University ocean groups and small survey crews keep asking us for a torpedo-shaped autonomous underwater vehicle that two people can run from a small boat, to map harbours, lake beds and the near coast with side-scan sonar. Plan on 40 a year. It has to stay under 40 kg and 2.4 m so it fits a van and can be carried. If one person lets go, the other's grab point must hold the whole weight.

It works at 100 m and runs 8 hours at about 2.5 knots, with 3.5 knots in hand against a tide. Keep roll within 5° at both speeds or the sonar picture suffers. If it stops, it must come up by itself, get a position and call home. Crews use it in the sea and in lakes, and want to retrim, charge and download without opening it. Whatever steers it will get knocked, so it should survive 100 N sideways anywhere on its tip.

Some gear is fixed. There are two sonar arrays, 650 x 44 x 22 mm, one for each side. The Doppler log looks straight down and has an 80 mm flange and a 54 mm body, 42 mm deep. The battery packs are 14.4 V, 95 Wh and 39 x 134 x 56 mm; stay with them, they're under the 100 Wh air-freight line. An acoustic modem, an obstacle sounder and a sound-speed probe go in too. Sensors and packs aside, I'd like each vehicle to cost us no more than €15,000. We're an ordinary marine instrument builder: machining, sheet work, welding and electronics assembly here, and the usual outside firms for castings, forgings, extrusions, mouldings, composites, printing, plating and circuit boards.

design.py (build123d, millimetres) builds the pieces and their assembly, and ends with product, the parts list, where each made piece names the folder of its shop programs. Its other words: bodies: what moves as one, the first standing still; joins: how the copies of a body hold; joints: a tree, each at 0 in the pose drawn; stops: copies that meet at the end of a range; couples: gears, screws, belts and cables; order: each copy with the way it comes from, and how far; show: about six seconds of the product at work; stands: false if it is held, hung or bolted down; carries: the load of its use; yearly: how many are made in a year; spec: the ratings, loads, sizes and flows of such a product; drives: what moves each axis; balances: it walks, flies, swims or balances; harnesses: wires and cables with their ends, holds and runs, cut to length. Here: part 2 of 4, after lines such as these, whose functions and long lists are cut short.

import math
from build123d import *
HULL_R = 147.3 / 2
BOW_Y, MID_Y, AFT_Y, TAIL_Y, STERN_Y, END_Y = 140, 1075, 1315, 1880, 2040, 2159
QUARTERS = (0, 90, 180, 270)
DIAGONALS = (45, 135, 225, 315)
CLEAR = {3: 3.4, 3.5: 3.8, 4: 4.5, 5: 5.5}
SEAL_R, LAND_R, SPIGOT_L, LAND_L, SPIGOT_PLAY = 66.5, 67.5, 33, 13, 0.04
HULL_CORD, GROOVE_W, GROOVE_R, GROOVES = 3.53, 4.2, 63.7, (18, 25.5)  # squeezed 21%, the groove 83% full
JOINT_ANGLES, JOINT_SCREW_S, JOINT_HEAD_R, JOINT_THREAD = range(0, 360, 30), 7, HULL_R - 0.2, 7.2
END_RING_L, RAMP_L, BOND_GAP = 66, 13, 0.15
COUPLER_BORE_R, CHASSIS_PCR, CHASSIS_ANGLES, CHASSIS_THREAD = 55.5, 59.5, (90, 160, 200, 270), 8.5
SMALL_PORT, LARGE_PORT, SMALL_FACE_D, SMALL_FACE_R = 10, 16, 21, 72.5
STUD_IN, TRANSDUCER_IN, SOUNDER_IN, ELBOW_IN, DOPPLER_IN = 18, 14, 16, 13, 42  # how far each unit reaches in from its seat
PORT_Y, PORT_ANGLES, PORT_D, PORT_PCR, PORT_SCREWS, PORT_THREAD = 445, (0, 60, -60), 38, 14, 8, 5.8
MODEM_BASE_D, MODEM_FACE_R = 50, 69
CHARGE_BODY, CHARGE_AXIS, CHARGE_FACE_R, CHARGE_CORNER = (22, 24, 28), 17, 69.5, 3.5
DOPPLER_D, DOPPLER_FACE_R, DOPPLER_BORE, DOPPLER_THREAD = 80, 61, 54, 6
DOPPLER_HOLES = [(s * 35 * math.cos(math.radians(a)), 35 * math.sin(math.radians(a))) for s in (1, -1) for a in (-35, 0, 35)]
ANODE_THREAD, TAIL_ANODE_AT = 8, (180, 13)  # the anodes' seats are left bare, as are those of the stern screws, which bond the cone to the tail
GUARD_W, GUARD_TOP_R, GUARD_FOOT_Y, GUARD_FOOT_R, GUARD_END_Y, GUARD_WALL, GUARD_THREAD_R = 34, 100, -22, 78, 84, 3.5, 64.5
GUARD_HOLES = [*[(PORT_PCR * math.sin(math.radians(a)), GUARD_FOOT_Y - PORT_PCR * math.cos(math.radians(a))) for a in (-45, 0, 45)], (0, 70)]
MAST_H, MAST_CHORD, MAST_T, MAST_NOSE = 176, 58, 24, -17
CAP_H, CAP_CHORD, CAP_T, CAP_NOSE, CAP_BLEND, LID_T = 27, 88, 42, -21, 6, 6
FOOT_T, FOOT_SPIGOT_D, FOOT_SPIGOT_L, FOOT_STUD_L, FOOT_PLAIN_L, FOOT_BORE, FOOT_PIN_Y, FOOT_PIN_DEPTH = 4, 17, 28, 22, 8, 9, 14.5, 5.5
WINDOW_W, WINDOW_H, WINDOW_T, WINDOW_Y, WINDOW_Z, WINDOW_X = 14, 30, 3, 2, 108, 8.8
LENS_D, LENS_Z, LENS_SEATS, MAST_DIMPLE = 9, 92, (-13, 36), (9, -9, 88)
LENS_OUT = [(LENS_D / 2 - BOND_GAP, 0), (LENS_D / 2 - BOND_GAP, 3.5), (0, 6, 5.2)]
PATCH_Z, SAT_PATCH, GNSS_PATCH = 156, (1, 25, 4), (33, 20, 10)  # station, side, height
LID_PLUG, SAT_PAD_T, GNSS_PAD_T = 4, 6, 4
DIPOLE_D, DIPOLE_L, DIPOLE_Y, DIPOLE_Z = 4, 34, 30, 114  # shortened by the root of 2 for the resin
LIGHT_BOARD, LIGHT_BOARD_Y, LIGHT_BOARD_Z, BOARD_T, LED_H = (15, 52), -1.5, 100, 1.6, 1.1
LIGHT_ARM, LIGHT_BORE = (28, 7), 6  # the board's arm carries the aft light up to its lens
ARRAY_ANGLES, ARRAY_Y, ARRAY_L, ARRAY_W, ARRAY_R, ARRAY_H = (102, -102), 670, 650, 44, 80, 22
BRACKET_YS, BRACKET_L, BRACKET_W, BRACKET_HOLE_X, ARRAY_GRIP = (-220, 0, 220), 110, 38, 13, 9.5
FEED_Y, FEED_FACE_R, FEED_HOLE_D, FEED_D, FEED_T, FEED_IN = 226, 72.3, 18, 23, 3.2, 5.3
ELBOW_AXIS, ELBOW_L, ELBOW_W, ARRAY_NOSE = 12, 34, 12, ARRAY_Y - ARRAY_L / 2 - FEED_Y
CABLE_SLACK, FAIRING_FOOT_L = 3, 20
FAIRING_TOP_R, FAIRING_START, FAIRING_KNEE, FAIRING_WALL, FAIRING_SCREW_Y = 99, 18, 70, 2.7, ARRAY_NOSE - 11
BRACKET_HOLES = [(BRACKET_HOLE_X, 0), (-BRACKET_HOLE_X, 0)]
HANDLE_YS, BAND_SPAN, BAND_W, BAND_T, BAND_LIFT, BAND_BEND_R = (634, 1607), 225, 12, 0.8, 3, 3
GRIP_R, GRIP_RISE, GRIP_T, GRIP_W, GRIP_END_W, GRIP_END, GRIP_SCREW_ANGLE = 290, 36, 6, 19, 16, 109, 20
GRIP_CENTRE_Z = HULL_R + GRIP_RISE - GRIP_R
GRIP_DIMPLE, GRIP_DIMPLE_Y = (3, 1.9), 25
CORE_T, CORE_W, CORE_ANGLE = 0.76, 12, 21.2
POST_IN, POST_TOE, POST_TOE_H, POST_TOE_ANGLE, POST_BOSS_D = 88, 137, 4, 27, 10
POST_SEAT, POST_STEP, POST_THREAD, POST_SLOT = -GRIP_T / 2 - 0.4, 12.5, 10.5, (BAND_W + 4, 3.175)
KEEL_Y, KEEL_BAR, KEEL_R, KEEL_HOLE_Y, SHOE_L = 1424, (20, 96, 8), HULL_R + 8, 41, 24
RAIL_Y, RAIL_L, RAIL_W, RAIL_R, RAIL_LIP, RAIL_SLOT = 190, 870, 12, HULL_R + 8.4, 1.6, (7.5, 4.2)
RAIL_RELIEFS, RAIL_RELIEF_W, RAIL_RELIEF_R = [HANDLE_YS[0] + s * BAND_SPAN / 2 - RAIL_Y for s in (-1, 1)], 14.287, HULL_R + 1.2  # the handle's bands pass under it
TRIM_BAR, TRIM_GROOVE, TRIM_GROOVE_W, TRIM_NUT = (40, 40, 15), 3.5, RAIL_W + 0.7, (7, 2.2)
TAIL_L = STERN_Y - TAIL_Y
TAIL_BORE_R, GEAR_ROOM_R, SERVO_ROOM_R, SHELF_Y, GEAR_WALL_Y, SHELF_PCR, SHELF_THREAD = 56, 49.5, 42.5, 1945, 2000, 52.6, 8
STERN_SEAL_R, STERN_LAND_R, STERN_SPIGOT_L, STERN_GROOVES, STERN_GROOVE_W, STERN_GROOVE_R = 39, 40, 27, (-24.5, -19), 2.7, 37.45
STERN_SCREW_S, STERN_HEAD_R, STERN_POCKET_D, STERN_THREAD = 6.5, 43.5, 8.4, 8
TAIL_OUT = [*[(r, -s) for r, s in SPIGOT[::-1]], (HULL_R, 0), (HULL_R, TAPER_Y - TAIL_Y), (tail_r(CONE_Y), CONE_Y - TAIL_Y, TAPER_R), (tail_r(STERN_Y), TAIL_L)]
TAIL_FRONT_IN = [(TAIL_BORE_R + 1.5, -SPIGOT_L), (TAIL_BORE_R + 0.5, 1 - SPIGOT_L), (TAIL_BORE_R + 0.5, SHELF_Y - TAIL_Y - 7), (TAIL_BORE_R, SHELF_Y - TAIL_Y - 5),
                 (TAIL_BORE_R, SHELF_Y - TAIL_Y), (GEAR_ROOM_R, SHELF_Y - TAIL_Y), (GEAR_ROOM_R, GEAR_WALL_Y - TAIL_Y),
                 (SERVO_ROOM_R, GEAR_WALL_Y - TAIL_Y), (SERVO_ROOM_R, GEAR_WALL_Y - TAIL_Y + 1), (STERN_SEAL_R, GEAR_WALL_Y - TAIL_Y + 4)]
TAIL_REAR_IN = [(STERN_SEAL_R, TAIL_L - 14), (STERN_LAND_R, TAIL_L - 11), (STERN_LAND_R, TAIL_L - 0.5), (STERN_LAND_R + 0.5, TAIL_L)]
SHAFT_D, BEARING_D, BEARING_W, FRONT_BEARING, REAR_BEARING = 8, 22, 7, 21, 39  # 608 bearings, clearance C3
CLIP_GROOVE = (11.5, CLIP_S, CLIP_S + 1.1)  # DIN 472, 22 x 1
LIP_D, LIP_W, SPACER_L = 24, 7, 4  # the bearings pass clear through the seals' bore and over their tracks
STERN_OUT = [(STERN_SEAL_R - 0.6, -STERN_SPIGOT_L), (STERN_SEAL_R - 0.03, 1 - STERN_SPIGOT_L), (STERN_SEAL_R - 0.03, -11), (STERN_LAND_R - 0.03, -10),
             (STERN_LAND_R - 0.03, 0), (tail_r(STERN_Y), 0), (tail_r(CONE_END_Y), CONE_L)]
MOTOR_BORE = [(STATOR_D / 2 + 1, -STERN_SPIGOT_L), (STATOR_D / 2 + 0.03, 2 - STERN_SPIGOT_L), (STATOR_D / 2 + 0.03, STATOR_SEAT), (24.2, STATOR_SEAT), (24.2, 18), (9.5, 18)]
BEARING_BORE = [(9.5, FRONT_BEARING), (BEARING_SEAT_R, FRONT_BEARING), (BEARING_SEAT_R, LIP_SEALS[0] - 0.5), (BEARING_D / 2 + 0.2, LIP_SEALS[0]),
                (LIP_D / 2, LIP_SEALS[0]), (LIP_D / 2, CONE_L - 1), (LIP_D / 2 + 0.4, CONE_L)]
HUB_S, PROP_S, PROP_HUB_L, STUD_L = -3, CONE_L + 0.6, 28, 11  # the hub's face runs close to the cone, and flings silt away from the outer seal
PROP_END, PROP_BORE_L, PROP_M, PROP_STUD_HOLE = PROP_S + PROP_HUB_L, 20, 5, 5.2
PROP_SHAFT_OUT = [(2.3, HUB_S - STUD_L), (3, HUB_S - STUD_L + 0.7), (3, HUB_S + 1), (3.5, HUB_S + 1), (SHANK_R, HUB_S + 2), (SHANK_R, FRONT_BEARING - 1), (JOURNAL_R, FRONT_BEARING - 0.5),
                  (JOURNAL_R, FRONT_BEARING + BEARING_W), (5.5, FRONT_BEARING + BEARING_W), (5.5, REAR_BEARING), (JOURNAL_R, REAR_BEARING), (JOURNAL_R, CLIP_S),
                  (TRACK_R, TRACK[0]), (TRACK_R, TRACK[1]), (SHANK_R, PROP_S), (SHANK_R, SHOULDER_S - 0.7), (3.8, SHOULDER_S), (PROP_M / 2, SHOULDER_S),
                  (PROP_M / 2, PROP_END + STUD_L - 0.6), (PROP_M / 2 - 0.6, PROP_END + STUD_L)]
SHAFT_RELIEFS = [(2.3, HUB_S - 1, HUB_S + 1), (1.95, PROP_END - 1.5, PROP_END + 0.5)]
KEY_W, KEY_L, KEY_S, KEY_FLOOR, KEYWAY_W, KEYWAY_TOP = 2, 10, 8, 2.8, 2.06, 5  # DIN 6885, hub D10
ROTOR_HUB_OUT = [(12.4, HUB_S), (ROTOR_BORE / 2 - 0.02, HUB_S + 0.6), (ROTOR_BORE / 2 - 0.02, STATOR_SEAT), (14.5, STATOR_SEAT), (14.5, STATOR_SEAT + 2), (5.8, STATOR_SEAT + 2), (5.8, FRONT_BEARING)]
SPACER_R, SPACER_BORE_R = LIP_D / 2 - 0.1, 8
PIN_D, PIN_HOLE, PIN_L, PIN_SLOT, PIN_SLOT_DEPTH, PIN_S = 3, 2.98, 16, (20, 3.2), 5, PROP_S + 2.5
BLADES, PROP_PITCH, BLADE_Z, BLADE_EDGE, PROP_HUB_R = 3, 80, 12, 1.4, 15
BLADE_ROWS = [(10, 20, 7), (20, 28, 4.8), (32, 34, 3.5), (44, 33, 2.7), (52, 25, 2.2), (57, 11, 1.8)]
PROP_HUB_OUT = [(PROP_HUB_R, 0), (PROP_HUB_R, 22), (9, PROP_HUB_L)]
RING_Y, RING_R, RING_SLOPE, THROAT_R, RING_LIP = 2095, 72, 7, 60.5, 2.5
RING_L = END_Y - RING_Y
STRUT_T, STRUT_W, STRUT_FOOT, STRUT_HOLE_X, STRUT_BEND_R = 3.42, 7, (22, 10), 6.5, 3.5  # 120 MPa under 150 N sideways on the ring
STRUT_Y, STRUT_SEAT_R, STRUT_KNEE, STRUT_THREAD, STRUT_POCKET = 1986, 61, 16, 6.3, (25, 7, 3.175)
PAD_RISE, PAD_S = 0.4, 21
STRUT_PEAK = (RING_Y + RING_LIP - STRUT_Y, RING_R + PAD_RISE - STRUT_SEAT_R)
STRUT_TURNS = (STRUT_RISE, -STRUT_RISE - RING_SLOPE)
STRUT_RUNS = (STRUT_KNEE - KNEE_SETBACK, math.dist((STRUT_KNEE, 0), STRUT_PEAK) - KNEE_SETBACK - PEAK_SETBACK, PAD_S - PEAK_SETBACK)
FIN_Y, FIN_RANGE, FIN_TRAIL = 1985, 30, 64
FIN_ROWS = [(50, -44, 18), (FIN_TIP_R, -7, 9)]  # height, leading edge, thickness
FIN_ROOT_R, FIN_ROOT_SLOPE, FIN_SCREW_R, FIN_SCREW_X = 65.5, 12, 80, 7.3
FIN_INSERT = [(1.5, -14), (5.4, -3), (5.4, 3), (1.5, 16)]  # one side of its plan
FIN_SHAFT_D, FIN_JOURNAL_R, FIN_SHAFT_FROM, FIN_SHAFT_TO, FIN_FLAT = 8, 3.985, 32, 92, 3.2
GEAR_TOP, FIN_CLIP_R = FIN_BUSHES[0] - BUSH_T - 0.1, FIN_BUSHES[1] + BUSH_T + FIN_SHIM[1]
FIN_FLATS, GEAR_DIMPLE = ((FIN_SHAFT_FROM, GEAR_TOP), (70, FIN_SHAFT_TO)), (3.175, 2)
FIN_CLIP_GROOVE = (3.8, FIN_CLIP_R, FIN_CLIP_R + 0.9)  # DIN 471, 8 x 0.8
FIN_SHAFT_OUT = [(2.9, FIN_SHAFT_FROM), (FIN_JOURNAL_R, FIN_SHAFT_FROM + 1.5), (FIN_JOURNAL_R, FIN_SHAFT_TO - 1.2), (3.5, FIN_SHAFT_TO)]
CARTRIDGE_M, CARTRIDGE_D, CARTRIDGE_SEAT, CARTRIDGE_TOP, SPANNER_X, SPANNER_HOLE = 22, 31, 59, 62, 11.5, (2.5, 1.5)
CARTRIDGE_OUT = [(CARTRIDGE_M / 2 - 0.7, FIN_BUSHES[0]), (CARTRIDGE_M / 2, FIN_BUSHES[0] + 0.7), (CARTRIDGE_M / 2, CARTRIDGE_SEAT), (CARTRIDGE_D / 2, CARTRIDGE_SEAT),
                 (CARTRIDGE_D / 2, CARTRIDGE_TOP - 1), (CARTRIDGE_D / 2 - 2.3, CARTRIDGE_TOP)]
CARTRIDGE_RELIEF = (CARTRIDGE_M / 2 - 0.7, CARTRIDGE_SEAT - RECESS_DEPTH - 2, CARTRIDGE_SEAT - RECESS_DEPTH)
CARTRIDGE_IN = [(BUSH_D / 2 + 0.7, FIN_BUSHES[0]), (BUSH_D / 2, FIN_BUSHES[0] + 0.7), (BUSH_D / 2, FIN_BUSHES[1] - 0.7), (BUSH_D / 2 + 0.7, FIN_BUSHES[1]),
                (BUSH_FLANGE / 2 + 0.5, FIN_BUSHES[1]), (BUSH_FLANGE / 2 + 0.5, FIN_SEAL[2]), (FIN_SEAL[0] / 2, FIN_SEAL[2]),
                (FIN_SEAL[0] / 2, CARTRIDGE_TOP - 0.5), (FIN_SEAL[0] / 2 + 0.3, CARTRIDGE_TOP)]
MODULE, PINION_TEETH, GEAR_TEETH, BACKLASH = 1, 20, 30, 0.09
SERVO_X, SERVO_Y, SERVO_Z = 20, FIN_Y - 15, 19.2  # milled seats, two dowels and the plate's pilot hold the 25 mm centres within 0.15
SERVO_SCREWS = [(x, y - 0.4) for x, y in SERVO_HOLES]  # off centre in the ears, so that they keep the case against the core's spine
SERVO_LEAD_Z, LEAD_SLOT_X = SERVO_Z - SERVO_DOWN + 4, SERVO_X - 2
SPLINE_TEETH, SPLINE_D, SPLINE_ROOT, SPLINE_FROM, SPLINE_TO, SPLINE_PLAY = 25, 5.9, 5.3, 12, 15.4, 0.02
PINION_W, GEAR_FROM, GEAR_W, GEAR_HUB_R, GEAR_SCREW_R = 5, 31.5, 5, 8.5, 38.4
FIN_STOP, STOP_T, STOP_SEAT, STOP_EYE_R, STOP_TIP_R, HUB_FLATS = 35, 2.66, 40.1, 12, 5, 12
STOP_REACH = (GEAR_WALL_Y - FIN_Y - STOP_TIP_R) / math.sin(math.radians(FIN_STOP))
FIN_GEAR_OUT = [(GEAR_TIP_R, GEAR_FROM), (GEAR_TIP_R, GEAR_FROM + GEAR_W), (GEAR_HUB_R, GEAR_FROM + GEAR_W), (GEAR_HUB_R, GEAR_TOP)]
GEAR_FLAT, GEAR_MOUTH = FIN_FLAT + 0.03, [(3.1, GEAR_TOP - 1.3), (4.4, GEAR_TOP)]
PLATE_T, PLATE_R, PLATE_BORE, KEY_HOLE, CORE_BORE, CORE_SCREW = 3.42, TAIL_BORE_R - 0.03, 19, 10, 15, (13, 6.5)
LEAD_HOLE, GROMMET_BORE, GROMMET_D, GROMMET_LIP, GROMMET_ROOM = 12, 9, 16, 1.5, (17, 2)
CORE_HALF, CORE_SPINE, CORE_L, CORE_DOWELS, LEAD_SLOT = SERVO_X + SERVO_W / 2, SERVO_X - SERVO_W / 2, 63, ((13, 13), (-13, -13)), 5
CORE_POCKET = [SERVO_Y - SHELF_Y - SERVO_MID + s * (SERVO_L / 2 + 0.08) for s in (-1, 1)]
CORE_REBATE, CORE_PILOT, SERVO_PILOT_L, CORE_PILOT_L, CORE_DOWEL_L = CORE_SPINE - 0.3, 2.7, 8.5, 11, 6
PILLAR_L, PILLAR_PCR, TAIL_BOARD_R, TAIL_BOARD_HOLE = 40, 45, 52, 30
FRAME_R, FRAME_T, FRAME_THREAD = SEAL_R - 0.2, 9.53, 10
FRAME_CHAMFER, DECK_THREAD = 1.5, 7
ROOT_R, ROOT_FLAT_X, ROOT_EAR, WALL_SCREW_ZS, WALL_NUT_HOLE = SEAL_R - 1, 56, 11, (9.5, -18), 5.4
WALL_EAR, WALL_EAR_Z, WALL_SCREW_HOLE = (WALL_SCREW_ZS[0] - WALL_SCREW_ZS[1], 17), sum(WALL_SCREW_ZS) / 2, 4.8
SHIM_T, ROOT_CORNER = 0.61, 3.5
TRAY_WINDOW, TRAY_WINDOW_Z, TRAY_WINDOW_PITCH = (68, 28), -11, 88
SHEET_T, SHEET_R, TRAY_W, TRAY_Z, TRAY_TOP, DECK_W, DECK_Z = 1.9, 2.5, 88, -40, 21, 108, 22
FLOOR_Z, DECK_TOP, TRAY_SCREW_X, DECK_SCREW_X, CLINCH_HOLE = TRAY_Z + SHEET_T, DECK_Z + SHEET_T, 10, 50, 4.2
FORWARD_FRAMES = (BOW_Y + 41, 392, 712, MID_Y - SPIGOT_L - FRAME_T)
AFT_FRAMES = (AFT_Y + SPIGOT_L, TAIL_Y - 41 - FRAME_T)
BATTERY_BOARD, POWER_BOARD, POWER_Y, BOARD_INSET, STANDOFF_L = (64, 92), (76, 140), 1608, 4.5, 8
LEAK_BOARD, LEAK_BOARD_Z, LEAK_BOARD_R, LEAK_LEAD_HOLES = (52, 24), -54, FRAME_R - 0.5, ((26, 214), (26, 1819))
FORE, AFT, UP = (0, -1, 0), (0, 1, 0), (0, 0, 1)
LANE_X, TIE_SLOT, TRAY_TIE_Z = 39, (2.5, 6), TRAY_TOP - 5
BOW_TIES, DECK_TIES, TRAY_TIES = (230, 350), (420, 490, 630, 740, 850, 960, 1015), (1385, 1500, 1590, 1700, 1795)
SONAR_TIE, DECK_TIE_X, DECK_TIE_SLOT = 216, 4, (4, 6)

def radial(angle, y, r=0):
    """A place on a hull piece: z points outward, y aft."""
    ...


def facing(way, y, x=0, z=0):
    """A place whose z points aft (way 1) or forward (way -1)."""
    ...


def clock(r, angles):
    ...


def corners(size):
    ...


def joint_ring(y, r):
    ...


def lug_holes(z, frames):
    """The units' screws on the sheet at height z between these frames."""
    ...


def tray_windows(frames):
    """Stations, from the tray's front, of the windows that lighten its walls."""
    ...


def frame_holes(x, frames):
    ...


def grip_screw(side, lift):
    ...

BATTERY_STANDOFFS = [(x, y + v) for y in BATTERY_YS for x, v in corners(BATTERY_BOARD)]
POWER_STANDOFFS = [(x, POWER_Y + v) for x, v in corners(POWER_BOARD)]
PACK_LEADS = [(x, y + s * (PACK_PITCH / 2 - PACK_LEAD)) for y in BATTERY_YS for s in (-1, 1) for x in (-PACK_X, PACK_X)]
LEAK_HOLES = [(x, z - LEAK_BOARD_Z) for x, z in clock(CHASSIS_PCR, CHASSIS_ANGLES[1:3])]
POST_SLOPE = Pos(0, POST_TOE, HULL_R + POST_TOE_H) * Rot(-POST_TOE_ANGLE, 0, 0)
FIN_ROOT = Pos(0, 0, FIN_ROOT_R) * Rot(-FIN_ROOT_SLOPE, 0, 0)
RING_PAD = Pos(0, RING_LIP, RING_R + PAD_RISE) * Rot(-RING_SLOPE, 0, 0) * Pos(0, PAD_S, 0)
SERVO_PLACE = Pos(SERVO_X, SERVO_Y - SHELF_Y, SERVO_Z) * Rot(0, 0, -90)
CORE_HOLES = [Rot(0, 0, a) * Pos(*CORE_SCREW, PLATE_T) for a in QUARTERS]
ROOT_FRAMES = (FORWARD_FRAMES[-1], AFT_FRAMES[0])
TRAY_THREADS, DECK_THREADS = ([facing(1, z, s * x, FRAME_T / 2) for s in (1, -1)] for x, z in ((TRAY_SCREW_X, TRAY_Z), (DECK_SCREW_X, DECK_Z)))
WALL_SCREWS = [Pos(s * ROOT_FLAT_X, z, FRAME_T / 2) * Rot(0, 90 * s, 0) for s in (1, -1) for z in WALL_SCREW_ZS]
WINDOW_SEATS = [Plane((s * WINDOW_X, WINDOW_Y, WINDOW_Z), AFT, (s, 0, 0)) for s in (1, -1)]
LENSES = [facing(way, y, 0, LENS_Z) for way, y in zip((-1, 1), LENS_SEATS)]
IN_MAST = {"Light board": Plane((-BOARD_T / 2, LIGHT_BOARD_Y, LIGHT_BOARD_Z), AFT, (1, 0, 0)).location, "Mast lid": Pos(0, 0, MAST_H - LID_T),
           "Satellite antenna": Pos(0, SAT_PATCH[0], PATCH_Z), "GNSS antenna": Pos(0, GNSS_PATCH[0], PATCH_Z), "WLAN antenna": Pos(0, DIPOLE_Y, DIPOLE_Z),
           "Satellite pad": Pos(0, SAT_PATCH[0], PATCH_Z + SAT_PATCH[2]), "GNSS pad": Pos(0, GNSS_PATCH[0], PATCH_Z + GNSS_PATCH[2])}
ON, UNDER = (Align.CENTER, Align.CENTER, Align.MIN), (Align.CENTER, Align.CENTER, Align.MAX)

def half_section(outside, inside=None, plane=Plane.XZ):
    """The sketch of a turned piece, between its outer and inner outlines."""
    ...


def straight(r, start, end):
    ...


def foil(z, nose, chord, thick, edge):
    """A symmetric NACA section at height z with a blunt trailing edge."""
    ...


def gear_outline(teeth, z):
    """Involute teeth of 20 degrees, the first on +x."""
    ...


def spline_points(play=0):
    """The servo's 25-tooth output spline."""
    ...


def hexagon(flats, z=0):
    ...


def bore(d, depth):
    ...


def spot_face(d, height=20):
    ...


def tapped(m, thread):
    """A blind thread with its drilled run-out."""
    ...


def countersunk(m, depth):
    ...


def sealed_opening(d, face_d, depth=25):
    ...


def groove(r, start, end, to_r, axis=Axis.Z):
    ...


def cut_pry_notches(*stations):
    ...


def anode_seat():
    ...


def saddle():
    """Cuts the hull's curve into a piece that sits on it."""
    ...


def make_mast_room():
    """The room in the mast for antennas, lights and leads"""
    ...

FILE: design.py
def make_mast():
    neck, chin = MAST_H - CAP_H - CAP_BLEND, MAST_H - CAP_H
    with BuildPart() as mast:
        loft([foil(0, MAST_NOSE, MAST_CHORD, MAST_T, 4), foil(neck, MAST_NOSE, MAST_CHORD, MAST_T, 4),
              foil(chin, CAP_NOSE, CAP_CHORD, CAP_T, 6), foil(MAST_H - LID_T, CAP_NOSE, CAP_CHORD, CAP_T, 6)], ruled=True)
        spot_face(FOOT_SPIGOT_D + 2 * BOND_GAP, FOOT_SPIGOT_L + BOND_GAP)
        add(make_mast_room(), mode=Mode.SUBTRACT)
        with BuildSketch(*WINDOW_SEATS):
            RectangleRounded(WINDOW_W + 0.4, WINDOW_H + 0.4, 2.2)
        extrude(amount=6, mode=Mode.SUBTRACT)
        with Locations(*LENSES):
            spot_face(LENS_D)
        with Locations(IN_MAST["WLAN antenna"]):
            spot_face(DIPOLE_D + 2 * BOND_GAP, PATCH_Z - DIPOLE_Z)
        with Locations(Pos(MAST_DIMPLE) * Rot(0, 90, 0)):
            spot_face(3)
    return mast.part


def make_mast_potting():
    """Clear resin, poured under vacuum through the foot of the upturned mast: no air is left for the sea to crush or flood"""
    with BuildPart() as resin:
        add(make_mast_room())
        revolve(half_section(straight(FOOT_BORE / 2, -FOOT_T - FOOT_STUD_L + 3, FOOT_SPIGOT_L)))
        add([IN_MAST["Satellite antenna"] * make_patch(SAT_PATCH), IN_MAST["GNSS antenna"] * make_patch(GNSS_PATCH),
             IN_MAST["WLAN antenna"] * make_dipole(), IN_MAST["Mast lid"] * make_mast_lid(), IN_MAST["Light board"] * make_light_board(),
             IN_MAST["Satellite pad"] * make_satellite_pad(), IN_MAST["GNSS pad"] * make_gnss_pad()], mode=Mode.SUBTRACT)
        with Locations((0, LIGHT_BOARD_Y, LIGHT_BOARD_Z)):  # the board and its parts as one block
            Box(BOARD_T + 2 * LED_H, *LIGHT_BOARD, mode=Mode.SUBTRACT)
        with Locations((-BOARD_T / 2, LIGHT_BOARD_Y + LIGHT_BOARD[0] / 2, LENS_Z)):
            Box(BOARD_T + LED_H, *LIGHT_ARM, align=(Align.MIN, Align.MIN, Align.CENTER), mode=Mode.SUBTRACT)
    return resin.part


def make_pad(patch, thick):
    with BuildPart() as pad:
        with BuildSketch():
            RectangleRounded(patch[1] + 0.6, patch[1] + 1.6, 1)
        extrude(amount=thick)
    return pad.part


def make_satellite_pad():
    return make_pad(SAT_PATCH, SAT_PAD_T)


def make_gnss_pad():
    return make_pad(GNSS_PATCH, GNSS_PAD_T)


def make_mast_lid():
    with BuildPart() as lid:
        loft([foil(z, CAP_NOSE + inset, CAP_CHORD - 2 * inset, CAP_T - 2 * inset, 6 - inset) for z, inset in ((0, 0), (2.5, 0.2), (4.8, 1.2), (LID_T, 3.5))])
        with Locations((0, SAT_PATCH[0], 0)):  # locating plug
            Box(SAT_PATCH[1] + 0.4, SAT_PATCH[1], LID_PLUG, align=UNDER)
    return lid.part


def make_mast_window():
    with BuildPart() as window:
        with BuildSketch():
            RectangleRounded(WINDOW_W, WINDOW_H, 2)
        extrude(amount=WINDOW_T)
    return window.part


def make_mast_lens():
    with BuildPart() as lens:
        revolve(half_section(LENS_OUT))
    return lens.part


def make_probe_guard():
    low = HULL_R - 5
    with BuildPart() as guard:
        with BuildSketch(Plane.YZ):
            Polygon((GUARD_FOOT_Y - 4, low), (GUARD_END_Y, low), (GUARD_END_Y, GUARD_TOP_R), (-10, GUARD_TOP_R), (GUARD_FOOT_Y + 2, GUARD_TOP_R - 7), (GUARD_FOOT_Y - 4, GUARD_FOOT_R), align=None)
        extrude(amount=GUARD_W / 2, both=True)
        chamfer([e for e in guard.edges() if abs(e.center().X) > 1 and e.center().Z > GUARD_FOOT_R and e.center().Y < GUARD_END_Y - 1], 2.5)
        with Locations((0, GUARD_FOOT_Y, low)):
            Cylinder(PORT_D / 2 + 0.5, GUARD_FOOT_R - low, align=ON)
        with Locations((0, -11, GUARD_FOOT_R)):  # the probe's room, open aft
            Box(GUARD_W - 2 * GUARD_WALL, 100, GUARD_TOP_R - GUARD_WALL - GUARD_FOOT_R, align=(Align.CENTER, Align.MIN, Align.MIN), mode=Mode.SUBTRACT)
        with BuildSketch(Plane.XY.offset(low)):
            with Locations((0, 26)):
                SlotOverall(74, 22, rotation=90)
        extrude(amount=GUARD_FOOT_R - low, mode=Mode.SUBTRACT)
        with BuildSketch(Plane.XY.offset(GUARD_TOP_R)):  # windows
            with Locations((0, 49)):
                RectangleRounded(19, 56, 5)
        extrude(amount=-GUARD_WALL, mode=Mode.SUBTRACT)
        with BuildSketch(Plane.YZ):
            with Locations((49, 87)):
                RectangleRounded(56, 13, 5)
        extrude(amount=GUARD_W, both=True, mode=Mode.SUBTRACT)
        saddle()
        with Locations(*[(x, y, GUARD_FOOT_R) for x, y in GUARD_HOLES]):
            countersunk(3, 10)
    return guard.part


def make_saddle_block(length, m):
    with BuildPart() as block:
        with Locations((0, 0, ARRAY_R)):
            Box(BRACKET_W, length, 12, align=UNDER)
            with Locations(*BRACKET_HOLES):
                bore(m, 12)
        saddle()
    return block.part


def make_array_bracket():
    return make_saddle_block(BRACKET_L, 4)


def make_fairing_foot():
    """Takes the fairing's screws"""
    return make_saddle_block(FAIRING_FOOT_L, 3)


def both_sides(points):
    return [*points, *[(-x, y) for x, y in points[::-1]]]


def make_cable_fairing():
    low, roof, end = HULL_R - 5, FEED_FACE_R + FEED_T + ELBOW_AXIS + ELBOW_W / 2 + 0.3, ARRAY_NOSE - 0.5
    half, fork = ARRAY_W / 2, ELBOW_W / 2 + 0.3
    with BuildPart() as fairing:
        with BuildSketch(Plane.XY.offset(low)) as plan:
            Polygon(*both_sides([(10, FAIRING_START), (half, FAIRING_KNEE), (half, end)]), align=None)
            fillet(plan.vertices().group_by(Axis.Y)[1], 60)
        extrude(amount=FAIRING_TOP_R - low)
        fillet([e for e in fairing.edges().group_by(Axis.Z)[-1] if abs(e.center().X) > 1], 6)
        with BuildSketch(Plane.XY.offset(low)):  # a fork that stops the penetrator turning, then the room for the cable's bow
            Polygon(*both_sides([(fork, 0), (fork, ELBOW_L - 6), (half - FAIRING_WALL, FAIRING_KNEE + 2), (half - FAIRING_WALL, end)]), align=None)
        extrude(amount=roof - low, mode=Mode.SUBTRACT)
        saddle()
        with Locations(*[(x, FAIRING_SCREW_Y, ARRAY_R) for x, _ in BRACKET_HOLES]):
            Cylinder(4, roof - ARRAY_R, align=ON)
            with Locations((0, 0, FAIRING_TOP_R - ARRAY_R)):
                countersunk(3, FAIRING_TOP_R - ARRAY_R)
    return fairing.part


def grip_arc(thick):
    """The side view of the grip's arch, as a whole ring."""
    with BuildSketch(Plane.YZ) as ring:
        with Locations((0, GRIP_CENTRE_Z)):
            Circle(GRIP_R + thick / 2)
            Circle(GRIP_R - thick / 2, mode=Mode.SUBTRACT)
    return ring.sketch


def make_handle_core():
    """The strip inside the rubber that carries the load"""
    with BuildPart() as core:
        with BuildSketch(Plane.YZ):
            with BuildLine():
                arcs = [CenterArc((0, GRIP_CENTRE_Z), GRIP_R + s * CORE_T / 2, 90 - CORE_ANGLE, 2 * CORE_ANGLE) for s in (1, -1)]
                Line(arcs[0] @ 0, arcs[1] @ 0)
                Line(arcs[0] @ 1, arcs[1] @ 1)
            make_face()
        extrude(amount=CORE_W / 2, both=True)
        with Locations(grip_screw(1, 2), grip_screw(-1, 2)):
            bore(CLEAR[5], 4)
    return core.part


def make_grip_body():
    with BuildPart() as grip:
        with BuildSketch(Plane.XY.offset(HULL_R)) as plan:
            with BuildLine():
                for s in (1, -1):
                    ThreePointArc((s * GRIP_END_W / 2, -GRIP_END), (s * GRIP_W / 2, 0), (s * GRIP_END_W / 2, GRIP_END))
                    Line((-GRIP_END_W / 2, s * GRIP_END), (GRIP_END_W / 2, s * GRIP_END))
            make_face()
            fillet(plan.vertices(), 6)
        extrude(amount=2 * GRIP_RISE, dir=UP)
        extrude(grip_arc(GRIP_T), GRIP_W, both=True, mode=Mode.INTERSECT)
        fillet([e for f in grip.faces().sort_by(SortBy.AREA)[-2:] for e in f.edges()], 1.5)
        with Locations(grip_screw(1, GRIP_T), grip_screw(-1, GRIP_T)):
            bore(POST_BOSS_D + 0.4, 2 * GRIP_T)
        with Locations(*[(0, s * GRIP_DIMPLE_Y, HULL_R + GRIP_RISE + GRIP_T / 2) for s in (1, -1)]):
            bore(*GRIP_DIMPLE)
    return grip.part


def make_handle_grip():
    with BuildPart() as grip:
        add(make_grip_body())
        add(make_handle_core(), mode=Mode.SUBTRACT)
    return grip.part


def band_loop(grow):
    """What a band encloses: the hull, and the foot of the post on top of it."""
    corner = Vector(GRIP_END_W / 2, HULL_R + BAND_LIFT - BAND_BEND_R)
    leave = math.degrees(math.atan2(corner.X, corner.Y) + math.acos((HULL_R - BAND_BEND_R) / corner.length))
    hull = clock(HULL_R + grow, (leave, 180, -leave))
    bends = both_sides([(x + corner.X, z + corner.Y) for x, z in clock(BAND_BEND_R + grow, (leave, leave / 2, 0))])
    with BuildSketch(Plane.XZ) as loop:
        with BuildLine():
            for arc in (hull, bends[:3], bends[3:]):
                ThreePointArc(*arc)
            for ends in ((hull[0], bends[0]), bends[2:4], (bends[5], hull[2])):
                Line(*ends)
        make_face()
    return loop.sketch


def post_plan():
    with BuildSketch() as plan:
        Polygon(*both_sides([(GRIP_END_W / 2, POST_IN), (GRIP_END_W / 2, GRIP_END + 4), (4.5, POST_TOE)]), align=None)
        fillet(plan.vertices(), 4)
    return plan.sketch


def make_handle_post():
    with BuildPart() as post:
        extrude(Pos(0, 0, HULL_R - 1) * post_plan(), GRIP_RISE)
        split(bisect_by=Plane(POST_SLOPE), keep=Keep.BOTTOM)
        with Locations(grip_screw(1, POST_SEAT)):
            with Locations((0, POST_STEP)):  # the seat of the grip
                Box(GRIP_W, GRIP_END, GRIP_RISE, align=(Align.CENTER, Align.MAX, Align.MIN), mode=Mode.SUBTRACT)
            Cylinder(POST_BOSS_D / 2, -CORE_T / 2 - POST_SEAT, align=ON)  # the screw clamps the steel core on this boss, clear of the rubber
        saddle()
        with BuildSketch(Plane.YZ):  # the band runs through
            with Locations((BAND_SPAN / 2, HULL_R + BAND_LIFT + POST_SLOT[1] / 2)):
                SlotOverall(*POST_SLOT)
        extrude(amount=GRIP_W, both=True, mode=Mode.SUBTRACT)
        with Locations(grip_screw(1, -CORE_T / 2)):
            tapped(5, POST_THREAD)
    return post.part


def make_keel_shoe():
    with BuildPart() as shoe:
        with Locations((0, KEEL_HOLE_Y + 3, KEEL_R + KEEL_BAR[2])):
            Box(KEEL_BAR[0] + 8, SHOE_L, 20, align=UNDER)
        chamfer(shoe.edges().group_by(Axis.Z)[-1].sort_by(Axis.Y)[-1], 5)
        with Locations((0, 0, KEEL_R)):
            Box(KEEL_BAR[0] + 0.6, KEEL_BAR[1] + 0.8, 10, align=ON, mode=Mode.SUBTRACT)
        with Locations((0, KEEL_HOLE_Y, KEEL_R)):
            bore(5, 10)
        saddle()
    return shoe.part


def make_keel_weight():
    with BuildPart() as weight:
        Box(*KEEL_BAR, align=ON)
        with Locations(*[(0, s * KEEL_HOLE_Y, KEEL_BAR[2]) for s in (1, -1)]):
            countersunk(4, KEEL_BAR[2])
    return weight.part


def rail_outline():
    with BuildSketch(Plane.XZ) as outline:
        with Locations((0, RAIL_R)):
            Rectangle(RAIL_W, RAIL_W, align=(Align.CENTER, Align.MAX))
            Rectangle(CLEAR[4], 2 * RAIL_LIP, mode=Mode.SUBTRACT)
        with Locations((0, RAIL_R - RAIL_LIP)):
            Rectangle(*RAIL_SLOT, align=(Align.CENTER, Align.MAX), mode=Mode.SUBTRACT)
        Circle(HULL_R, mode=Mode.SUBTRACT)
    return outline.sketch


def make_keel_rail():
    with BuildPart() as rail:
        extrude(rail_outline(), RAIL_L, AFT)
        with Locations(*[(0, y, RAIL_RELIEF_R) for y in RAIL_RELIEFS]):
            Box(2 * RAIL_W, RAIL_RELIEF_W, 5, align=UNDER, mode=Mode.SUBTRACT)
    return rail.part


def make_trim_weight():
    with BuildPart() as weight:
        Box(*TRIM_BAR, align=UNDER)
        with Locations((0, 0, -TRIM_BAR[2])):
            Box(TRIM_GROOVE_W, TRIM_BAR[1], TRIM_GROOVE, align=ON, mode=Mode.SUBTRACT)
        countersunk(4, TRIM_BAR[2])
    return weight.part


# ================================================================ tail
def make_tail_housing():
    wide, ahead, corner = STRUT_POCKET
    with BuildPart() as tail:
        revolve(half_section(TAIL_OUT, TAIL_FRONT_IN + TAIL_REAR_IN, Plane.XY), Axis.Y)
        for s in GROOVES:
            groove(GROOVE_R, -s - GROOVE_W, -s, LAND_R, Axis.Y)
        with Locations(*joint_ring(-JOINT_SCREW_S, LAND_R)):
            tapped(4, JOINT_THREAD)
        with Locations(*[radial(a, FIN_Y - TAIL_Y, CARTRIDGE_SEAT) for a in QUARTERS]):
            sealed_opening(CARTRIDGE_M, CARTRIDGE_D + 0.6, 14)
        seats = [radial(a, STRUT_Y - TAIL_Y, STRUT_SEAT_R) for a in DIAGONALS]
        with BuildSketch(*seats):
            with Locations((0, 15 - ahead)):
                RectangleRounded(wide, 30, corner)
        extrude(amount=10, mode=Mode.SUBTRACT)
        with Locations(*[seat * Pos(s * STRUT_HOLE_X, 0) for seat in seats for s in (1, -1)]):
            tapped(3, STRUT_THREAD)
        with Locations(*[radial(a, TAIL_L - STERN_SCREW_S, STERN_HEAD_R) for a in DIAGONALS]):
            spot_face(STERN_POCKET_D)
            bore(CLEAR[4], 6)
        with Locations(*[facing(-1, SHELF_Y - TAIL_Y, x, z) for x, z in clock(SHELF_PCR, QUARTERS)]):
            tapped(3, SHELF_THREAD)
        with Locations(radial(*TAIL_ANODE_AT, SMALL_FACE_R)):
            anode_seat()
        cut_pry_notches(0)
    return tail.part

def make_stern_cone():
    with BuildPart() as cone:
        revolve(half_section(STERN_OUT, MOTOR_BORE + BEARING_BORE, Plane.XY), Axis.Y)
        for s in STERN_GROOVES:
            groove(STERN_GROOVE_R, s, s + STERN_GROOVE_W, STERN_LAND_R, Axis.Y)
        groove(*CLIP_GROOVE, 10, Axis.Y)
        with Locations(*[radial(a, -STERN_SCREW_S, STERN_LAND_R) for a in DIAGONALS]):
            tapped(4, STERN_THREAD)
    return cone.part


def make_propeller_shaft():
    with BuildPart() as shaft:
        revolve(half_section(PROP_SHAFT_OUT))
        for relief in SHAFT_RELIEFS:
            groove(*relief, SHAFT_D)
        with BuildSketch(Plane.YZ.offset(KEY_FLOOR)):
            with Locations((0, KEY_S)):
                SlotOverall(KEY_L + 0.2, KEY_W, rotation=90)
        extrude(amount=KEY_W, mode=Mode.SUBTRACT)
        with Locations(Pos(0, 0, PIN_S) * Rot(0, 90, 0)):
            Cylinder(PIN_HOLE / 2, PIN_L, mode=Mode.SUBTRACT)
    return shaft.part


def make_rotor_hub():
    with BuildPart() as hub:
        revolve(half_section(ROTOR_HUB_OUT, straight(SHAFT_D / 2, HUB_S, FRONT_BEARING)))
        Box(KEYWAY_TOP, KEYWAY_W, 60, align=(Align.MIN, Align.CENTER, Align.CENTER), mode=Mode.SUBTRACT)
    return hub.part


def make_seal_spacer():
    """Keeps a grease chamber between the two lip seals"""
    with BuildPart() as spacer:
        revolve(half_section(straight(SPACER_R, 0, SPACER_L), straight(SPACER_BORE_R, 0, SPACER_L)))
    return spacer.part


def blade_chord(r, chord):
    """Half of a blade's chord, round the shaft and along it."""
    angle = math.atan2(PROP_PITCH, 2 * math.pi * r)
    return chord / 2 * math.cos(angle), chord / 2 * math.sin(angle)


def make_propeller_casting():
    with BuildPart() as blade:
        for r, chord, thick in BLADE_ROWS:
            u, v = blade_chord(r, chord)
            with BuildSketch(Plane((r, 0, BLADE_Z), (0, 1, 0), (1, 0, 0))):
                with BuildLine():
                    face = ThreePointArc((-u, BLADE_EDGE / 2 - v), (0, 0.3 * thick + 0.2 * BLADE_EDGE), (u, BLADE_EDGE / 2 + v))
                    back = ThreePointArc((-u, -BLADE_EDGE / 2 - v), (0, 0.2 * BLADE_EDGE - 0.7 * thick), (u, v - BLADE_EDGE / 2))
                    Line(face @ 0, back @ 0)
                    Line(face @ 1, back @ 1)
                make_face()
        loft()
    with BuildPart() as casting:
        revolve(half_section(PROP_HUB_OUT))
        with PolarLocations(0, BLADES, 90):
            add(blade.part)
        fillet([e for e in casting.faces().filter_by(GeomType.CYLINDER).edges() if e.geom_type == GeomType.BSPLINE and e.length > 5], 0.6)
    return casting.part


def make_propeller():
    with BuildPart() as propeller:
        add(make_propeller_casting())
        spot_face(SHAFT_D, PROP_BORE_L)
        spot_face(PROP_STUD_HOLE, PROP_HUB_L)
        with BuildSketch():
            SlotOverall(*PIN_SLOT)
        extrude(amount=PIN_SLOT_DEPTH, mode=Mode.SUBTRACT)
    return propeller.part


def make_propeller_ring():
    tail_edge_r = RING_R - (RING_L - RING_LIP) * math.tan(math.radians(RING_SLOPE))
    outside = [(RING_R - RING_LIP, 0), (RING_R, RING_LIP, RING_LIP), (tail_edge_r, RING_L)]
    inside = [(RING_R - RING_LIP, 0), (RING_R - 4.7, 1.3, -RING_LIP), (THROAT_R, 26, -50), (THROAT_R, 40), (tail_edge_r - 2.5, RING_L)]
    pads = [Rot(0, a, 0) * RING_PAD for a in DIAGONALS]
    with BuildPart() as ring:
        revolve(half_section(outside, inside, Plane.XY), Axis.Y)
        with BuildSketch(*pads):
            RectangleRounded(STRUT_FOOT[0] + 1, STRUT_FOOT[1] + 1, 3)
        extrude(amount=-3)
        with Locations(*[pad * Pos(s * STRUT_HOLE_X, 0) for pad in pads for s in (1, -1)]):
            bore(4, 6.2)
    return ring.part


def make_ring_strut():
    half, top_foot = STRUT_FOOT[1] / 2, Pos(0, *STRUT_PEAK) * Rot(-RING_SLOPE, 0, 0) * Pos(0, PAD_S)
    with BuildPart() as strut:
        with BuildLine() as underside:
            run = Line((0, 0), (STRUT_RUNS[0], 0))
            for radius, turn, length in zip((STRUT_BEND_R + STRUT_T, STRUT_BEND_R), STRUT_TURNS, STRUT_RUNS[1:]):
                bend = JernArc(run @ 1, run % 1, radius, turn)
                run = Line(bend @ 1, bend @ 1 + bend % 1 * length)
        with BuildSketch(Plane.XZ):
            Rectangle(STRUT_W, STRUT_T, align=(Align.CENTER, Align.MIN))
        sweep(path=Plane.YZ * underside.wire())
        with BuildSketch(Location(), top_foot):
            RectangleRounded(*STRUT_FOOT, half - 2)
        extrude(amount=STRUT_T)
        with Locations(*[foot * Pos(s * STRUT_HOLE_X, 0) for foot in (Location(), top_foot) for s in (1, -1)]):
            spot_face(CLEAR[3], STRUT_T)
    return strut.part


def fin_insert_plan(gap=0):
    with BuildSketch() as plan:
        Polygon(*both_sides([(x + gap, y + math.copysign(gap, y)) for x, y in FIN_INSERT]), align=None)
        fillet(plan.vertices(), 1)
    return plan.sketch


def make_fin():
    with BuildPart() as fin:
        loft([foil(z, nose, FIN_TRAIL - nose, thick, 1.4) for z, nose, thick in FIN_ROWS])
        split(bisect_by=Plane(FIN_ROOT))
        extrude(fin_insert_plan(BOND_GAP), FIN_SHAFT_TO, mode=Mode.SUBTRACT)  # pocket for the insert
        with Locations(Pos(FIN_SCREW_X, 0, FIN_SCREW_R) * Rot(0, 90, 0)):
            countersunk(3, FIN_SCREW_X)
    return fin.part


def make_fin_insert():
    """Spreads the shaft's twist in the nylon"""
    with BuildPart() as insert:
        extrude(fin_insert_plan(), FIN_SHAFT_TO)
        split(bisect_by=Plane(FIN_ROOT))
        spot_face(FIN_SHAFT_D + 0.2, FIN_FLATS[1][0] + 0.5)
        with BuildSketch():  # D-shaped bore
            Circle(FIN_SHAFT_D / 2 + 0.03)
            with Locations((0, -GEAR_FLAT)):
                Rectangle(FIN_SHAFT_D, 2, align=(Align.CENTER, Align.MAX), mode=Mode.SUBTRACT)
        extrude(amount=FIN_SHAFT_TO, mode=Mode.SUBTRACT)
        with Locations(Pos(FIN_SCREW_X, 0, FIN_SCREW_R) * Rot(0, 90, 0)):
            bore(CLEAR[3], FIN_SCREW_X)
    return insert.part


def make_fin_shaft():
    with BuildPart() as shaft:
        revolve(half_section(FIN_SHAFT_OUT))
        groove(*FIN_CLIP_GROOVE, FIN_SHAFT_D)
        for start, end in FIN_FLATS:
            with Locations((0, -FIN_FLAT, start)):
                Box(FIN_SHAFT_D, 2, end - start, align=(Align.CENTER, Align.MAX, Align.MIN), mode=Mode.SUBTRACT)
        with Locations(Pos(0, 0, FIN_SCREW_R) * Rot(0, 90, 0)):
            Cylinder(3 / 2, 2 * FIN_SHAFT_D, mode=Mode.SUBTRACT)
        with Locations(facing(-1, -FIN_FLAT, 0, GEAR_SCREW_R)):  # the gear's screw enters here, so that no pull draws the shaft out
            bore(*GEAR_DIMPLE)
    return shaft.part


def make_fin_cartridge():
    with BuildPart() as cartridge:
        revolve(half_section(CARTRIDGE_OUT, CARTRIDGE_IN))
        groove(*CARTRIDGE_RELIEF, CARTRIDGE_M)
        with Locations(*[(s * SPANNER_X, 0, CARTRIDGE_TOP) for s in (1, -1)]):
            bore(*SPANNER_HOLE)
    return cartridge.part


def make_fin_gear():
    """Its D-shaped bore times it to the fin: with the fins held at zero and the servos centred, the teeth meet in one way only."""
    with BuildPart() as gear:
        extrude(gear_outline(GEAR_TEETH, GEAR_FROM), GEAR_W, UP)
        revolve(half_section(FIN_GEAR_OUT[2:]))
        with BuildSketch():
            Circle(FIN_SHAFT_D / 2)
            with Locations((0, -GEAR_FLAT)):
                Rectangle(FIN_SHAFT_D, 2, align=(Align.CENTER, Align.MAX), mode=Mode.SUBTRACT)
        extrude(amount=GEAR_TOP, mode=Mode.SUBTRACT)
        revolve(half_section(GEAR_MOUTH), mode=Mode.SUBTRACT)
        with Locations(facing(-1, 0, 0, GEAR_SCREW_R)):
            spot_face(3, GEAR_HUB_R)
        with Locations((0, 0, STOP_SEAT)):  # flats for the stop
            with PolarLocations(HUB_FLATS / 2, 2):
                Box(GEAR_HUB_R, 2 * GEAR_HUB_R, GEAR_W, align=(Align.MIN, Align.CENTER, Align.MIN), mode=Mode.SUBTRACT)
    return gear.part


def stop_outline():
    lean = math.degrees(math.asin((STOP_EYE_R - STOP_TIP_R) / STOP_REACH))
    flanks = (lean, 180 - lean)
    eye, tip = clock(STOP_EYE_R, flanks), [(x + STOP_REACH, y) for x, y in clock(STOP_TIP_R, flanks)]
    with BuildSketch() as hub:
        Circle(GEAR_HUB_R + 0.1)
        Rectangle(HUB_FLATS + 0.2, 2 * STOP_EYE_R, mode=Mode.INTERSECT)
    with BuildSketch() as outline:
        with BuildLine():
            for s in (1, -1):
                a, b, c, d = (Vector(p) * s for p in (eye[0], tip[0], tip[1], eye[1]))
                Line(a, b)
                ThreePointArc(b, (s * (STOP_REACH + STOP_TIP_R), 0), c)
                Line(c, d)
                ThreePointArc(d, (0, -s * STOP_EYE_R), -a)
        make_face()
        add(hub.sketch, mode=Mode.SUBTRACT)
    return outline.sketch


def make_fin_stop():
    """Sits on the flats of the fin gear's hub, with retaining compound"""
    with BuildPart() as stop:
        extrude(stop_outline(), STOP_T, UP)
    return stop.part


def make_servo_pinion():
    with BuildPart() as pinion:
        extrude(gear_outline(PINION_TEETH, 0), PINION_W, UP)
        with BuildSketch():
            Polygon(*spline_points(SPLINE_PLAY), align=None)
        extrude(amount=PINION_W, mode=Mode.SUBTRACT)
    return pinion.part


def make_servo_core():
    turns = [Rot(0, a, 0) for a in QUARTERS]
    with BuildPart() as core:
        Box(2 * CORE_HALF, CORE_L, 2 * CORE_HALF, align=(Align.CENTER, Align.MIN, Align.CENTER))
        with Locations(*[t * Pos(CORE_REBATE, 0, SERVO_Z) for t in turns]):  # seats of the ears
            Box(CORE_HALF, CORE_L, CORE_HALF, align=Align.MIN, mode=Mode.SUBTRACT)
        with Locations(*[t * Pos(-CORE_HALF, CORE_POCKET[0], CORE_SPINE) for t in turns]):  # seats of the cases
            Box(2 * CORE_HALF, CORE_POCKET[1] - CORE_POCKET[0], CORE_HALF, align=Align.MIN, mode=Mode.SUBTRACT)
        with BuildSketch(*[t * facing(-1, 0, CORE_HALF, SERVO_LEAD_Z) for t in turns]):  # each servo slides in from the side, its lead along this slot
            SlotCenterToCenter(2 * (CORE_HALF - LEAD_SLOT_X), LEAD_SLOT)
        extrude(amount=-CORE_POCKET[0], mode=Mode.SUBTRACT)
        with Locations(*[t * facing(-1, 0, SERVO_X, SERVO_LEAD_Z) for t in turns]):
            bore(*GROMMET_ROOM)
        with Locations(*[t * SERVO_PLACE * Pos(*p) for t in turns for p in SERVO_SCREWS]):
            bore(CORE_PILOT, SERVO_PILOT_L)
        with Locations(facing(-1, 0)):
            bore(CORE_BORE, CORE_L)
            with Locations(*CORE_DOWELS):
                bore(PIN_HOLE, CORE_DOWEL_L)
        with Locations(*[t * facing(-1, 0, *CORE_SCREW) for t in turns]):
            bore(CORE_PILOT, CORE_PILOT_L)
    return core.part


def plate_outline(stock=0):
    with BuildSketch() as outline:
        Circle(PLATE_R + stock)
        Circle(PLATE_BORE / 2, mode=Mode.SUBTRACT)  # the core's narrower bore keeps the motor's leads off this edge
        with PolarLocations(0, 4):
            with Locations((SERVO_X, SERVO_LEAD_Z)):
                Circle(LEAD_HOLE / 2, mode=Mode.SUBTRACT)
            with Locations((0, GEAR_SCREW_R)):  # for the key to the gear's screw
                Circle(KEY_HOLE / 2, mode=Mode.SUBTRACT)
            with Locations((SHELF_PCR + 3, 0)):
                SlotCenterToCenter(6, CLEAR[3], mode=Mode.SUBTRACT)
    return outline.sketch


def make_servo_plate():
    with BuildPart() as plate:
        extrude(plate_outline(), PLATE_T)
        with Locations(*CORE_HOLES):
            bore(CLEAR[3.5], PLATE_T)
        with Locations(*[(x, y, PLATE_T) for x, y in clock(PILLAR_PCR, DIAGONALS)]):
            bore(CLEAR[3], PLATE_T)
        with Locations(*CORE_DOWELS):
            spot_face(PIN_D + 0.03, PLATE_T)
    return plate.part


# ================================================================ chassis
def cradle_outline(radius, play, corner):
    """A disc with the seats of tray and deck."""
    with BuildSketch() as outline:
        Circle(radius)
        with Locations((0, TRAY_Z)):
            RectangleRounded(TRAY_W + play, 2 * radius, corner, align=(Align.CENTER, Align.MIN), mode=Mode.SUBTRACT)
        for width, z in ((DECK_W + 1, DECK_Z), (2 * radius, DECK_Z + 9)):
            with Locations((0, z)):
                Rectangle(width, 2 * radius, align=(Align.CENTER, Align.MIN), mode=Mode.SUBTRACT)
    return outline.sketch


def frame_outline():
    with BuildSketch() as outline:
        add(cradle_outline(FRAME_R, 0.8, SHEET_R + SHEET_T))
        with Locations(*clock(FRAME_R, ARRAY_ANGLES)):  # the sonar penetrators and their nuts pass here when the tube slides off
            Circle(12, mode=Mode.SUBTRACT)
    return outline.sketch


def root_outline():
    with BuildSketch() as outline:
        with Locations((0, DECK_Z)):
            Rectangle(2 * ROOT_FLAT_X, 2 * ROOT_R, align=(Align.CENTER, Align.MAX))
        Rectangle(2 * SEAL_R, ROOT_EAR)
        add(cradle_outline(ROOT_R, 2 * SHIM_T, ROOT_CORNER), mode=Mode.INTERSECT)
    return outline.sketch


def drill_frame(angles):
    with Locations(*clock(CHASSIS_PCR, angles)):
        spot_face(CLEAR[4], FRAME_T)
    for places, length in ((TRAY_THREADS, FRAME_THREAD), (DECK_THREADS, DECK_THREAD)):
        with Locations(*places):
            tapped(3, length)


def make_chassis_frame():
    with BuildPart() as frame:
        extrude(frame_outline(), FRAME_T)
        revolve(half_section([*straight(FRAME_R + 1, 0, FRAME_T - FRAME_CHAMFER - 1), (FRAME_R - FRAME_CHAMFER, FRAME_T)]), mode=Mode.INTERSECT)  # lead-in for the tube
        drill_frame(CHASSIS_ANGLES[1:3])
    return frame.part


def make_root_frame():
    with BuildPart() as frame:
        extrude(root_outline(), FRAME_T)
        drill_frame(CHASSIS_ANGLES)
        with Locations(*WALL_SCREWS):
            bore(WALL_SCREW_HOLE, ROOT_FLAT_X - TRAY_W / 2)
    return frame.part


def shim_outline():
    with BuildSketch() as outline:
        SlotCenterToCenter(*WALL_EAR)
        with GridLocations(WALL_EAR[0], 0, 2, 1):
            Circle(WALL_NUT_HOLE / 2, mode=Mode.SUBTRACT)
    return outline.sketch


def make_tray_shim():
    with BuildPart() as shim:
        extrude(shim_outline(), SHIM_T)
    return shim.part


def wall_ear(frames):
    """The ear of a tray's wall, in the coordinates of wall_holes."""
    with BuildSketch() as ear:
        with Locations(*[(WALL_EAR_Z, y + FRAME_T / 2 - frames[0]) for y in ROOT_FRAMES if y in frames]):
            SlotCenterToCenter(*WALL_EAR)
    return ear.sketch


def tray_holes(frames, standoffs=()):
    """(x, y, diameter) of the holes in a tray's floor."""
    return [*[(*p, CLEAR[3]) for p in frame_holes(TRAY_SCREW_X, frames)], *[(x, y, LEAD_HOLE) for x, y in LEAK_LEAD_HOLES if frames[0] < y < frames[-1]],
            *[(*p, CLINCH_HOLE) for p in (*lug_holes(FLOOR_Z, frames), *standoffs)]]


def wall_holes(frames, ties):
    """The openings in a tray's wall: x is the height over the hull's axis, y the station from the tray's front."""
    with BuildSketch() as holes:
        with Locations(*[(TRAY_TIE_Z, y - frames[0]) for y in ties]):
            Rectangle(*TIE_SLOT)
        with Locations(*[(TRAY_WINDOW_Z, y) for y in tray_windows(frames)]):
            SlotOverall(*TRAY_WINDOW, rotation=90)
        with Locations(*[(z, y + FRAME_T / 2 - frames[0]) for y in ROOT_FRAMES if y in frames for z in WALL_SCREW_ZS]):
            Circle(WALL_NUT_HOLE / 2)
    return holes.sketch


def make_tray(frames, standoffs=(), ties=()):
    with BuildPart() as tray:
        with BuildSketch(Plane.XZ):
            foot = (Align.CENTER, Align.MIN)
            RectangleRounded(TRAY_W, TRAY_W, SHEET_R + SHEET_T, align=foot)
            with Locations((0, SHEET_T)):
                RectangleRounded(TRAY_W - 2 * SHEET_T, TRAY_W, SHEET_R, align=foot, mode=Mode.SUBTRACT)
            Rectangle(TRAY_W, TRAY_TOP - TRAY_Z, align=foot, mode=Mode.INTERSECT)
        extrude(amount=frames[-1] + FRAME_T - frames[0], dir=AFT)
        for x in (TRAY_W / 2, SHEET_T - TRAY_W / 2):
            extrude(Plane((x, 0, -TRAY_Z), UP, (-1, 0, 0)) * wall_ear(frames), SHEET_T)
        with BuildSketch():
            for x, y, d in tray_holes(frames, standoffs):
                with Locations((x, y - frames[0])):
                    Circle(d / 2)
        extrude(amount=SHEET_T, mode=Mode.SUBTRACT)
        extrude(Plane((0, 0, -TRAY_Z), UP, (-1, 0, 0)) * wall_holes(frames, ties), TRAY_W, both=True, mode=Mode.SUBTRACT)
    return tray.part


def make_battery_tray():
    return make_tray(FORWARD_FRAMES, ties=(SONAR_TIE, *BOW_TIES))


def make_electronics_tray():
    return make_tray(AFT_FRAMES, POWER_STANDOFFS, TRAY_TIES)


def make_deck():
    start = FORWARD_FRAMES[1]
    with BuildPart() as deck:
        with BuildSketch():
            RectangleRounded(DECK_W, FORWARD_FRAMES[-1] + FRAME_T - start, 2, align=(Align.CENTER, Align.MIN))
            with Locations((0, -start)):
                with Locations(*frame_holes(DECK_SCREW_X, FORWARD_FRAMES[1:])):
                    Circle(CLEAR[3] / 2, mode=Mode.SUBTRACT)
                with Locations(*lug_holes(DECK_TOP, FORWARD_FRAMES), *BATTERY_STANDOFFS):
                    Circle(CLINCH_HOLE / 2, mode=Mode.SUBTRACT)
                with Locations(*PACK_LEADS):
                    SlotOverall(22, 14, mode=Mode.SUBTRACT)
                with Locations(*[(s * LANE_X + x, y) for y in DECK_TIES for s in (1, -1) for x in (-DECK_TIE_X, DECK_TIE_X)]):
                    Rectangle(*DECK_TIE_SLOT, mode=Mode.SUBTRACT)
        extrude(amount=SHEET_T)
    return deck.part


# ================================================================ circuit boards, bare
def make_board(size):
    with BuildPart() as board:
        with BuildSketch():
            RectangleRounded(*size, 2)
            with Locations(*corners(size)):
                Circle(3.2 / 2, mode=Mode.SUBTRACT)
        extrude(amount=BOARD_T)
    return board.part


def make_battery_board():
    return make_board(BATTERY_BOARD)


def make_power_board():
    return make_board(POWER_BOARD)


def make_tail_board():
    with BuildPart() as board:
        with BuildSketch():
            Circle(TAIL_BOARD_R)
            Circle(TAIL_BOARD_HOLE / 2, mode=Mode.SUBTRACT)
            with Locations(*clock(PILLAR_PCR, DIAGONALS)):
                Circle(3.2 / 2, mode=Mode.SUBTRACT)
        extrude(amount=BOARD_T)
    return board.part


def make_leak_probe():
    with BuildPart() as board:
        with BuildSketch():
            RectangleRounded(*LEAK_BOARD, 2)
            with Locations((0, -LEAK_BOARD_Z)):
                Circle(LEAK_BOARD_R, mode=Mode.INTERSECT)
            with Locations(*LEAK_HOLES):
                Circle(4.3 / 2, mode=Mode.SUBTRACT)
        extrude(amount=BOARD_T)
    return board.part


def make_light_board():
    with BuildPart() as board:
        with BuildSketch() as outline:
            Rectangle(*LIGHT_BOARD)
            with Locations((LIGHT_BOARD[0] / 2, LENS_Z - LIGHT_BOARD_Z)):
                Rectangle(*LIGHT_ARM, align=(Align.MIN, Align.CENTER))
            fillet(outline.vertices().group_by(Axis.X)[1].sort_by(Axis.Y)[1:3], 1)
        extrude(amount=BOARD_T)
    return board.part


# ================================================================ bought units
def make_array():
    with BuildPart() as array:
        with BuildSketch():
            SlotOverall(ARRAY_L, ARRAY_W, rotation=90)
        extrude(amount=ARRAY_H)
        fillet(array.edges().group_by(Axis.Z)[-1], 10)
        with Locations(*[(s * BRACKET_HOLE_X, y, ARRAY_GRIP) for y in BRACKET_YS for s in (1, -1)]):
            spot_face(7.6)
            bore(CLEAR[4], ARRAY_GRIP)
    return array.part


def make_elbow():
    with BuildPart() as elbow:
        with Locations((0, ELBOW_L / 2, ELBOW_AXIS)):
            Box(ELBOW_W, ELBOW_L, ELBOW_W)
        chamfer(elbow.edges().filter_by(Axis.Y), 1.5)
        revolve(half_section([*straight(SMALL_PORT / 2, -ELBOW_IN, 0), *straight(10, 0, 19), (7, 22, 3)]))
    return elbow.part


def make_threaded_unit(stud, stud_l, outline, flats=0):
    """A round unit on a threaded stud, with a hexagon for the spanner if it has one."""
    with BuildPart() as unit:
        revolve(half_section([*straight(stud / 2, -stud_l, 0), *outline]))
        if flats:
            extrude(hexagon(flats, 1), 3)
    return unit.part


def make_transducer():
    return make_threaded_unit(LARGE_PORT, TRANSDUCER_IN, [*straight(MODEM_BASE_D / 2, 0, 13), (20, 17), (17.5, 64), (15, 66.5, 2.7)])


def make_sounder():
    return make_threaded_unit(LARGE_PORT, SOUNDER_IN, [*straight(22, 0, 42), (19, 45, 3)])


def make_hull_fitting():
    return make_threaded_unit(SMALL_PORT, STUD_IN, straight(9.5, 0, 1.5), 14)


def make_relief_valve():
    with BuildPart() as valve:
        add(make_threaded_unit(SMALL_PORT, STUD_IN, [*straight(9.5, 0, 1.5), *straight(6.5, 1.5, 9), (5.5, 10)], 14))
        with Locations(*[Rot(0, 0, a) * facing(1, 6.5, 0, 6.5) for a in QUARTERS]):  # vents
            bore(2.5, 2)
    return valve.part


def make_speed_probe():
    with BuildPart() as probe:
        add(make_threaded_unit(SMALL_PORT, STUD_IN, [*straight(9.5, 0, 21), (8, 22.5)]))
        with Locations(facing(1, 0, 0, 14)):
            Cylinder(5.5, 54, align=ON)
            Cylinder(2.5, 60, align=ON)
    return probe.part


def make_charge_socket():
    with BuildPart() as socket:
        with BuildSketch():
            RectangleRounded(*CHARGE_BODY[:2], CHARGE_CORNER)
        extrude(amount=CHARGE_BODY[2])
        chamfer(socket.edges().group_by(Axis.Z)[-1], 3)
        Cylinder(SMALL_PORT / 2, STUD_IN, align=UNDER)
        with Locations(facing(1, 0, 0, CHARGE_AXIS)):
            Cylinder(7.5, 66, align=ON)
        with Locations(facing(1, 42, 0, CHARGE_AXIS)):
            Cone(9.5, 5, 48, align=ON)
    return socket.part


def make_doppler_log():
    with BuildPart() as log:
        revolve(half_section([*straight(DOPPLER_BORE / 2 - 0.1, -DOPPLER_IN, 0), *straight(DOPPLER_D / 2, 0, 5), (30.5, 5), (30.5, 8), (6, 15)]))
        with Locations(*[(x, y, 5) for x, y in DOPPLER_HOLES]):
            bore(CLEAR[3], 5)
        with Locations(*[Rot(0, 0, a) * Pos(18, 0, 12) * Rot(0, 16, 0) for a in DIAGONALS]):  # the four beams
            Cylinder(10.5, 4, align=UNDER)
    return log.part


def make_anode():
    with BuildPart() as anode:
        Cone(10, 8, 6, align=ON)
        with Locations((0, 0, 6)):
            countersunk(4, 6)
    return anode.part
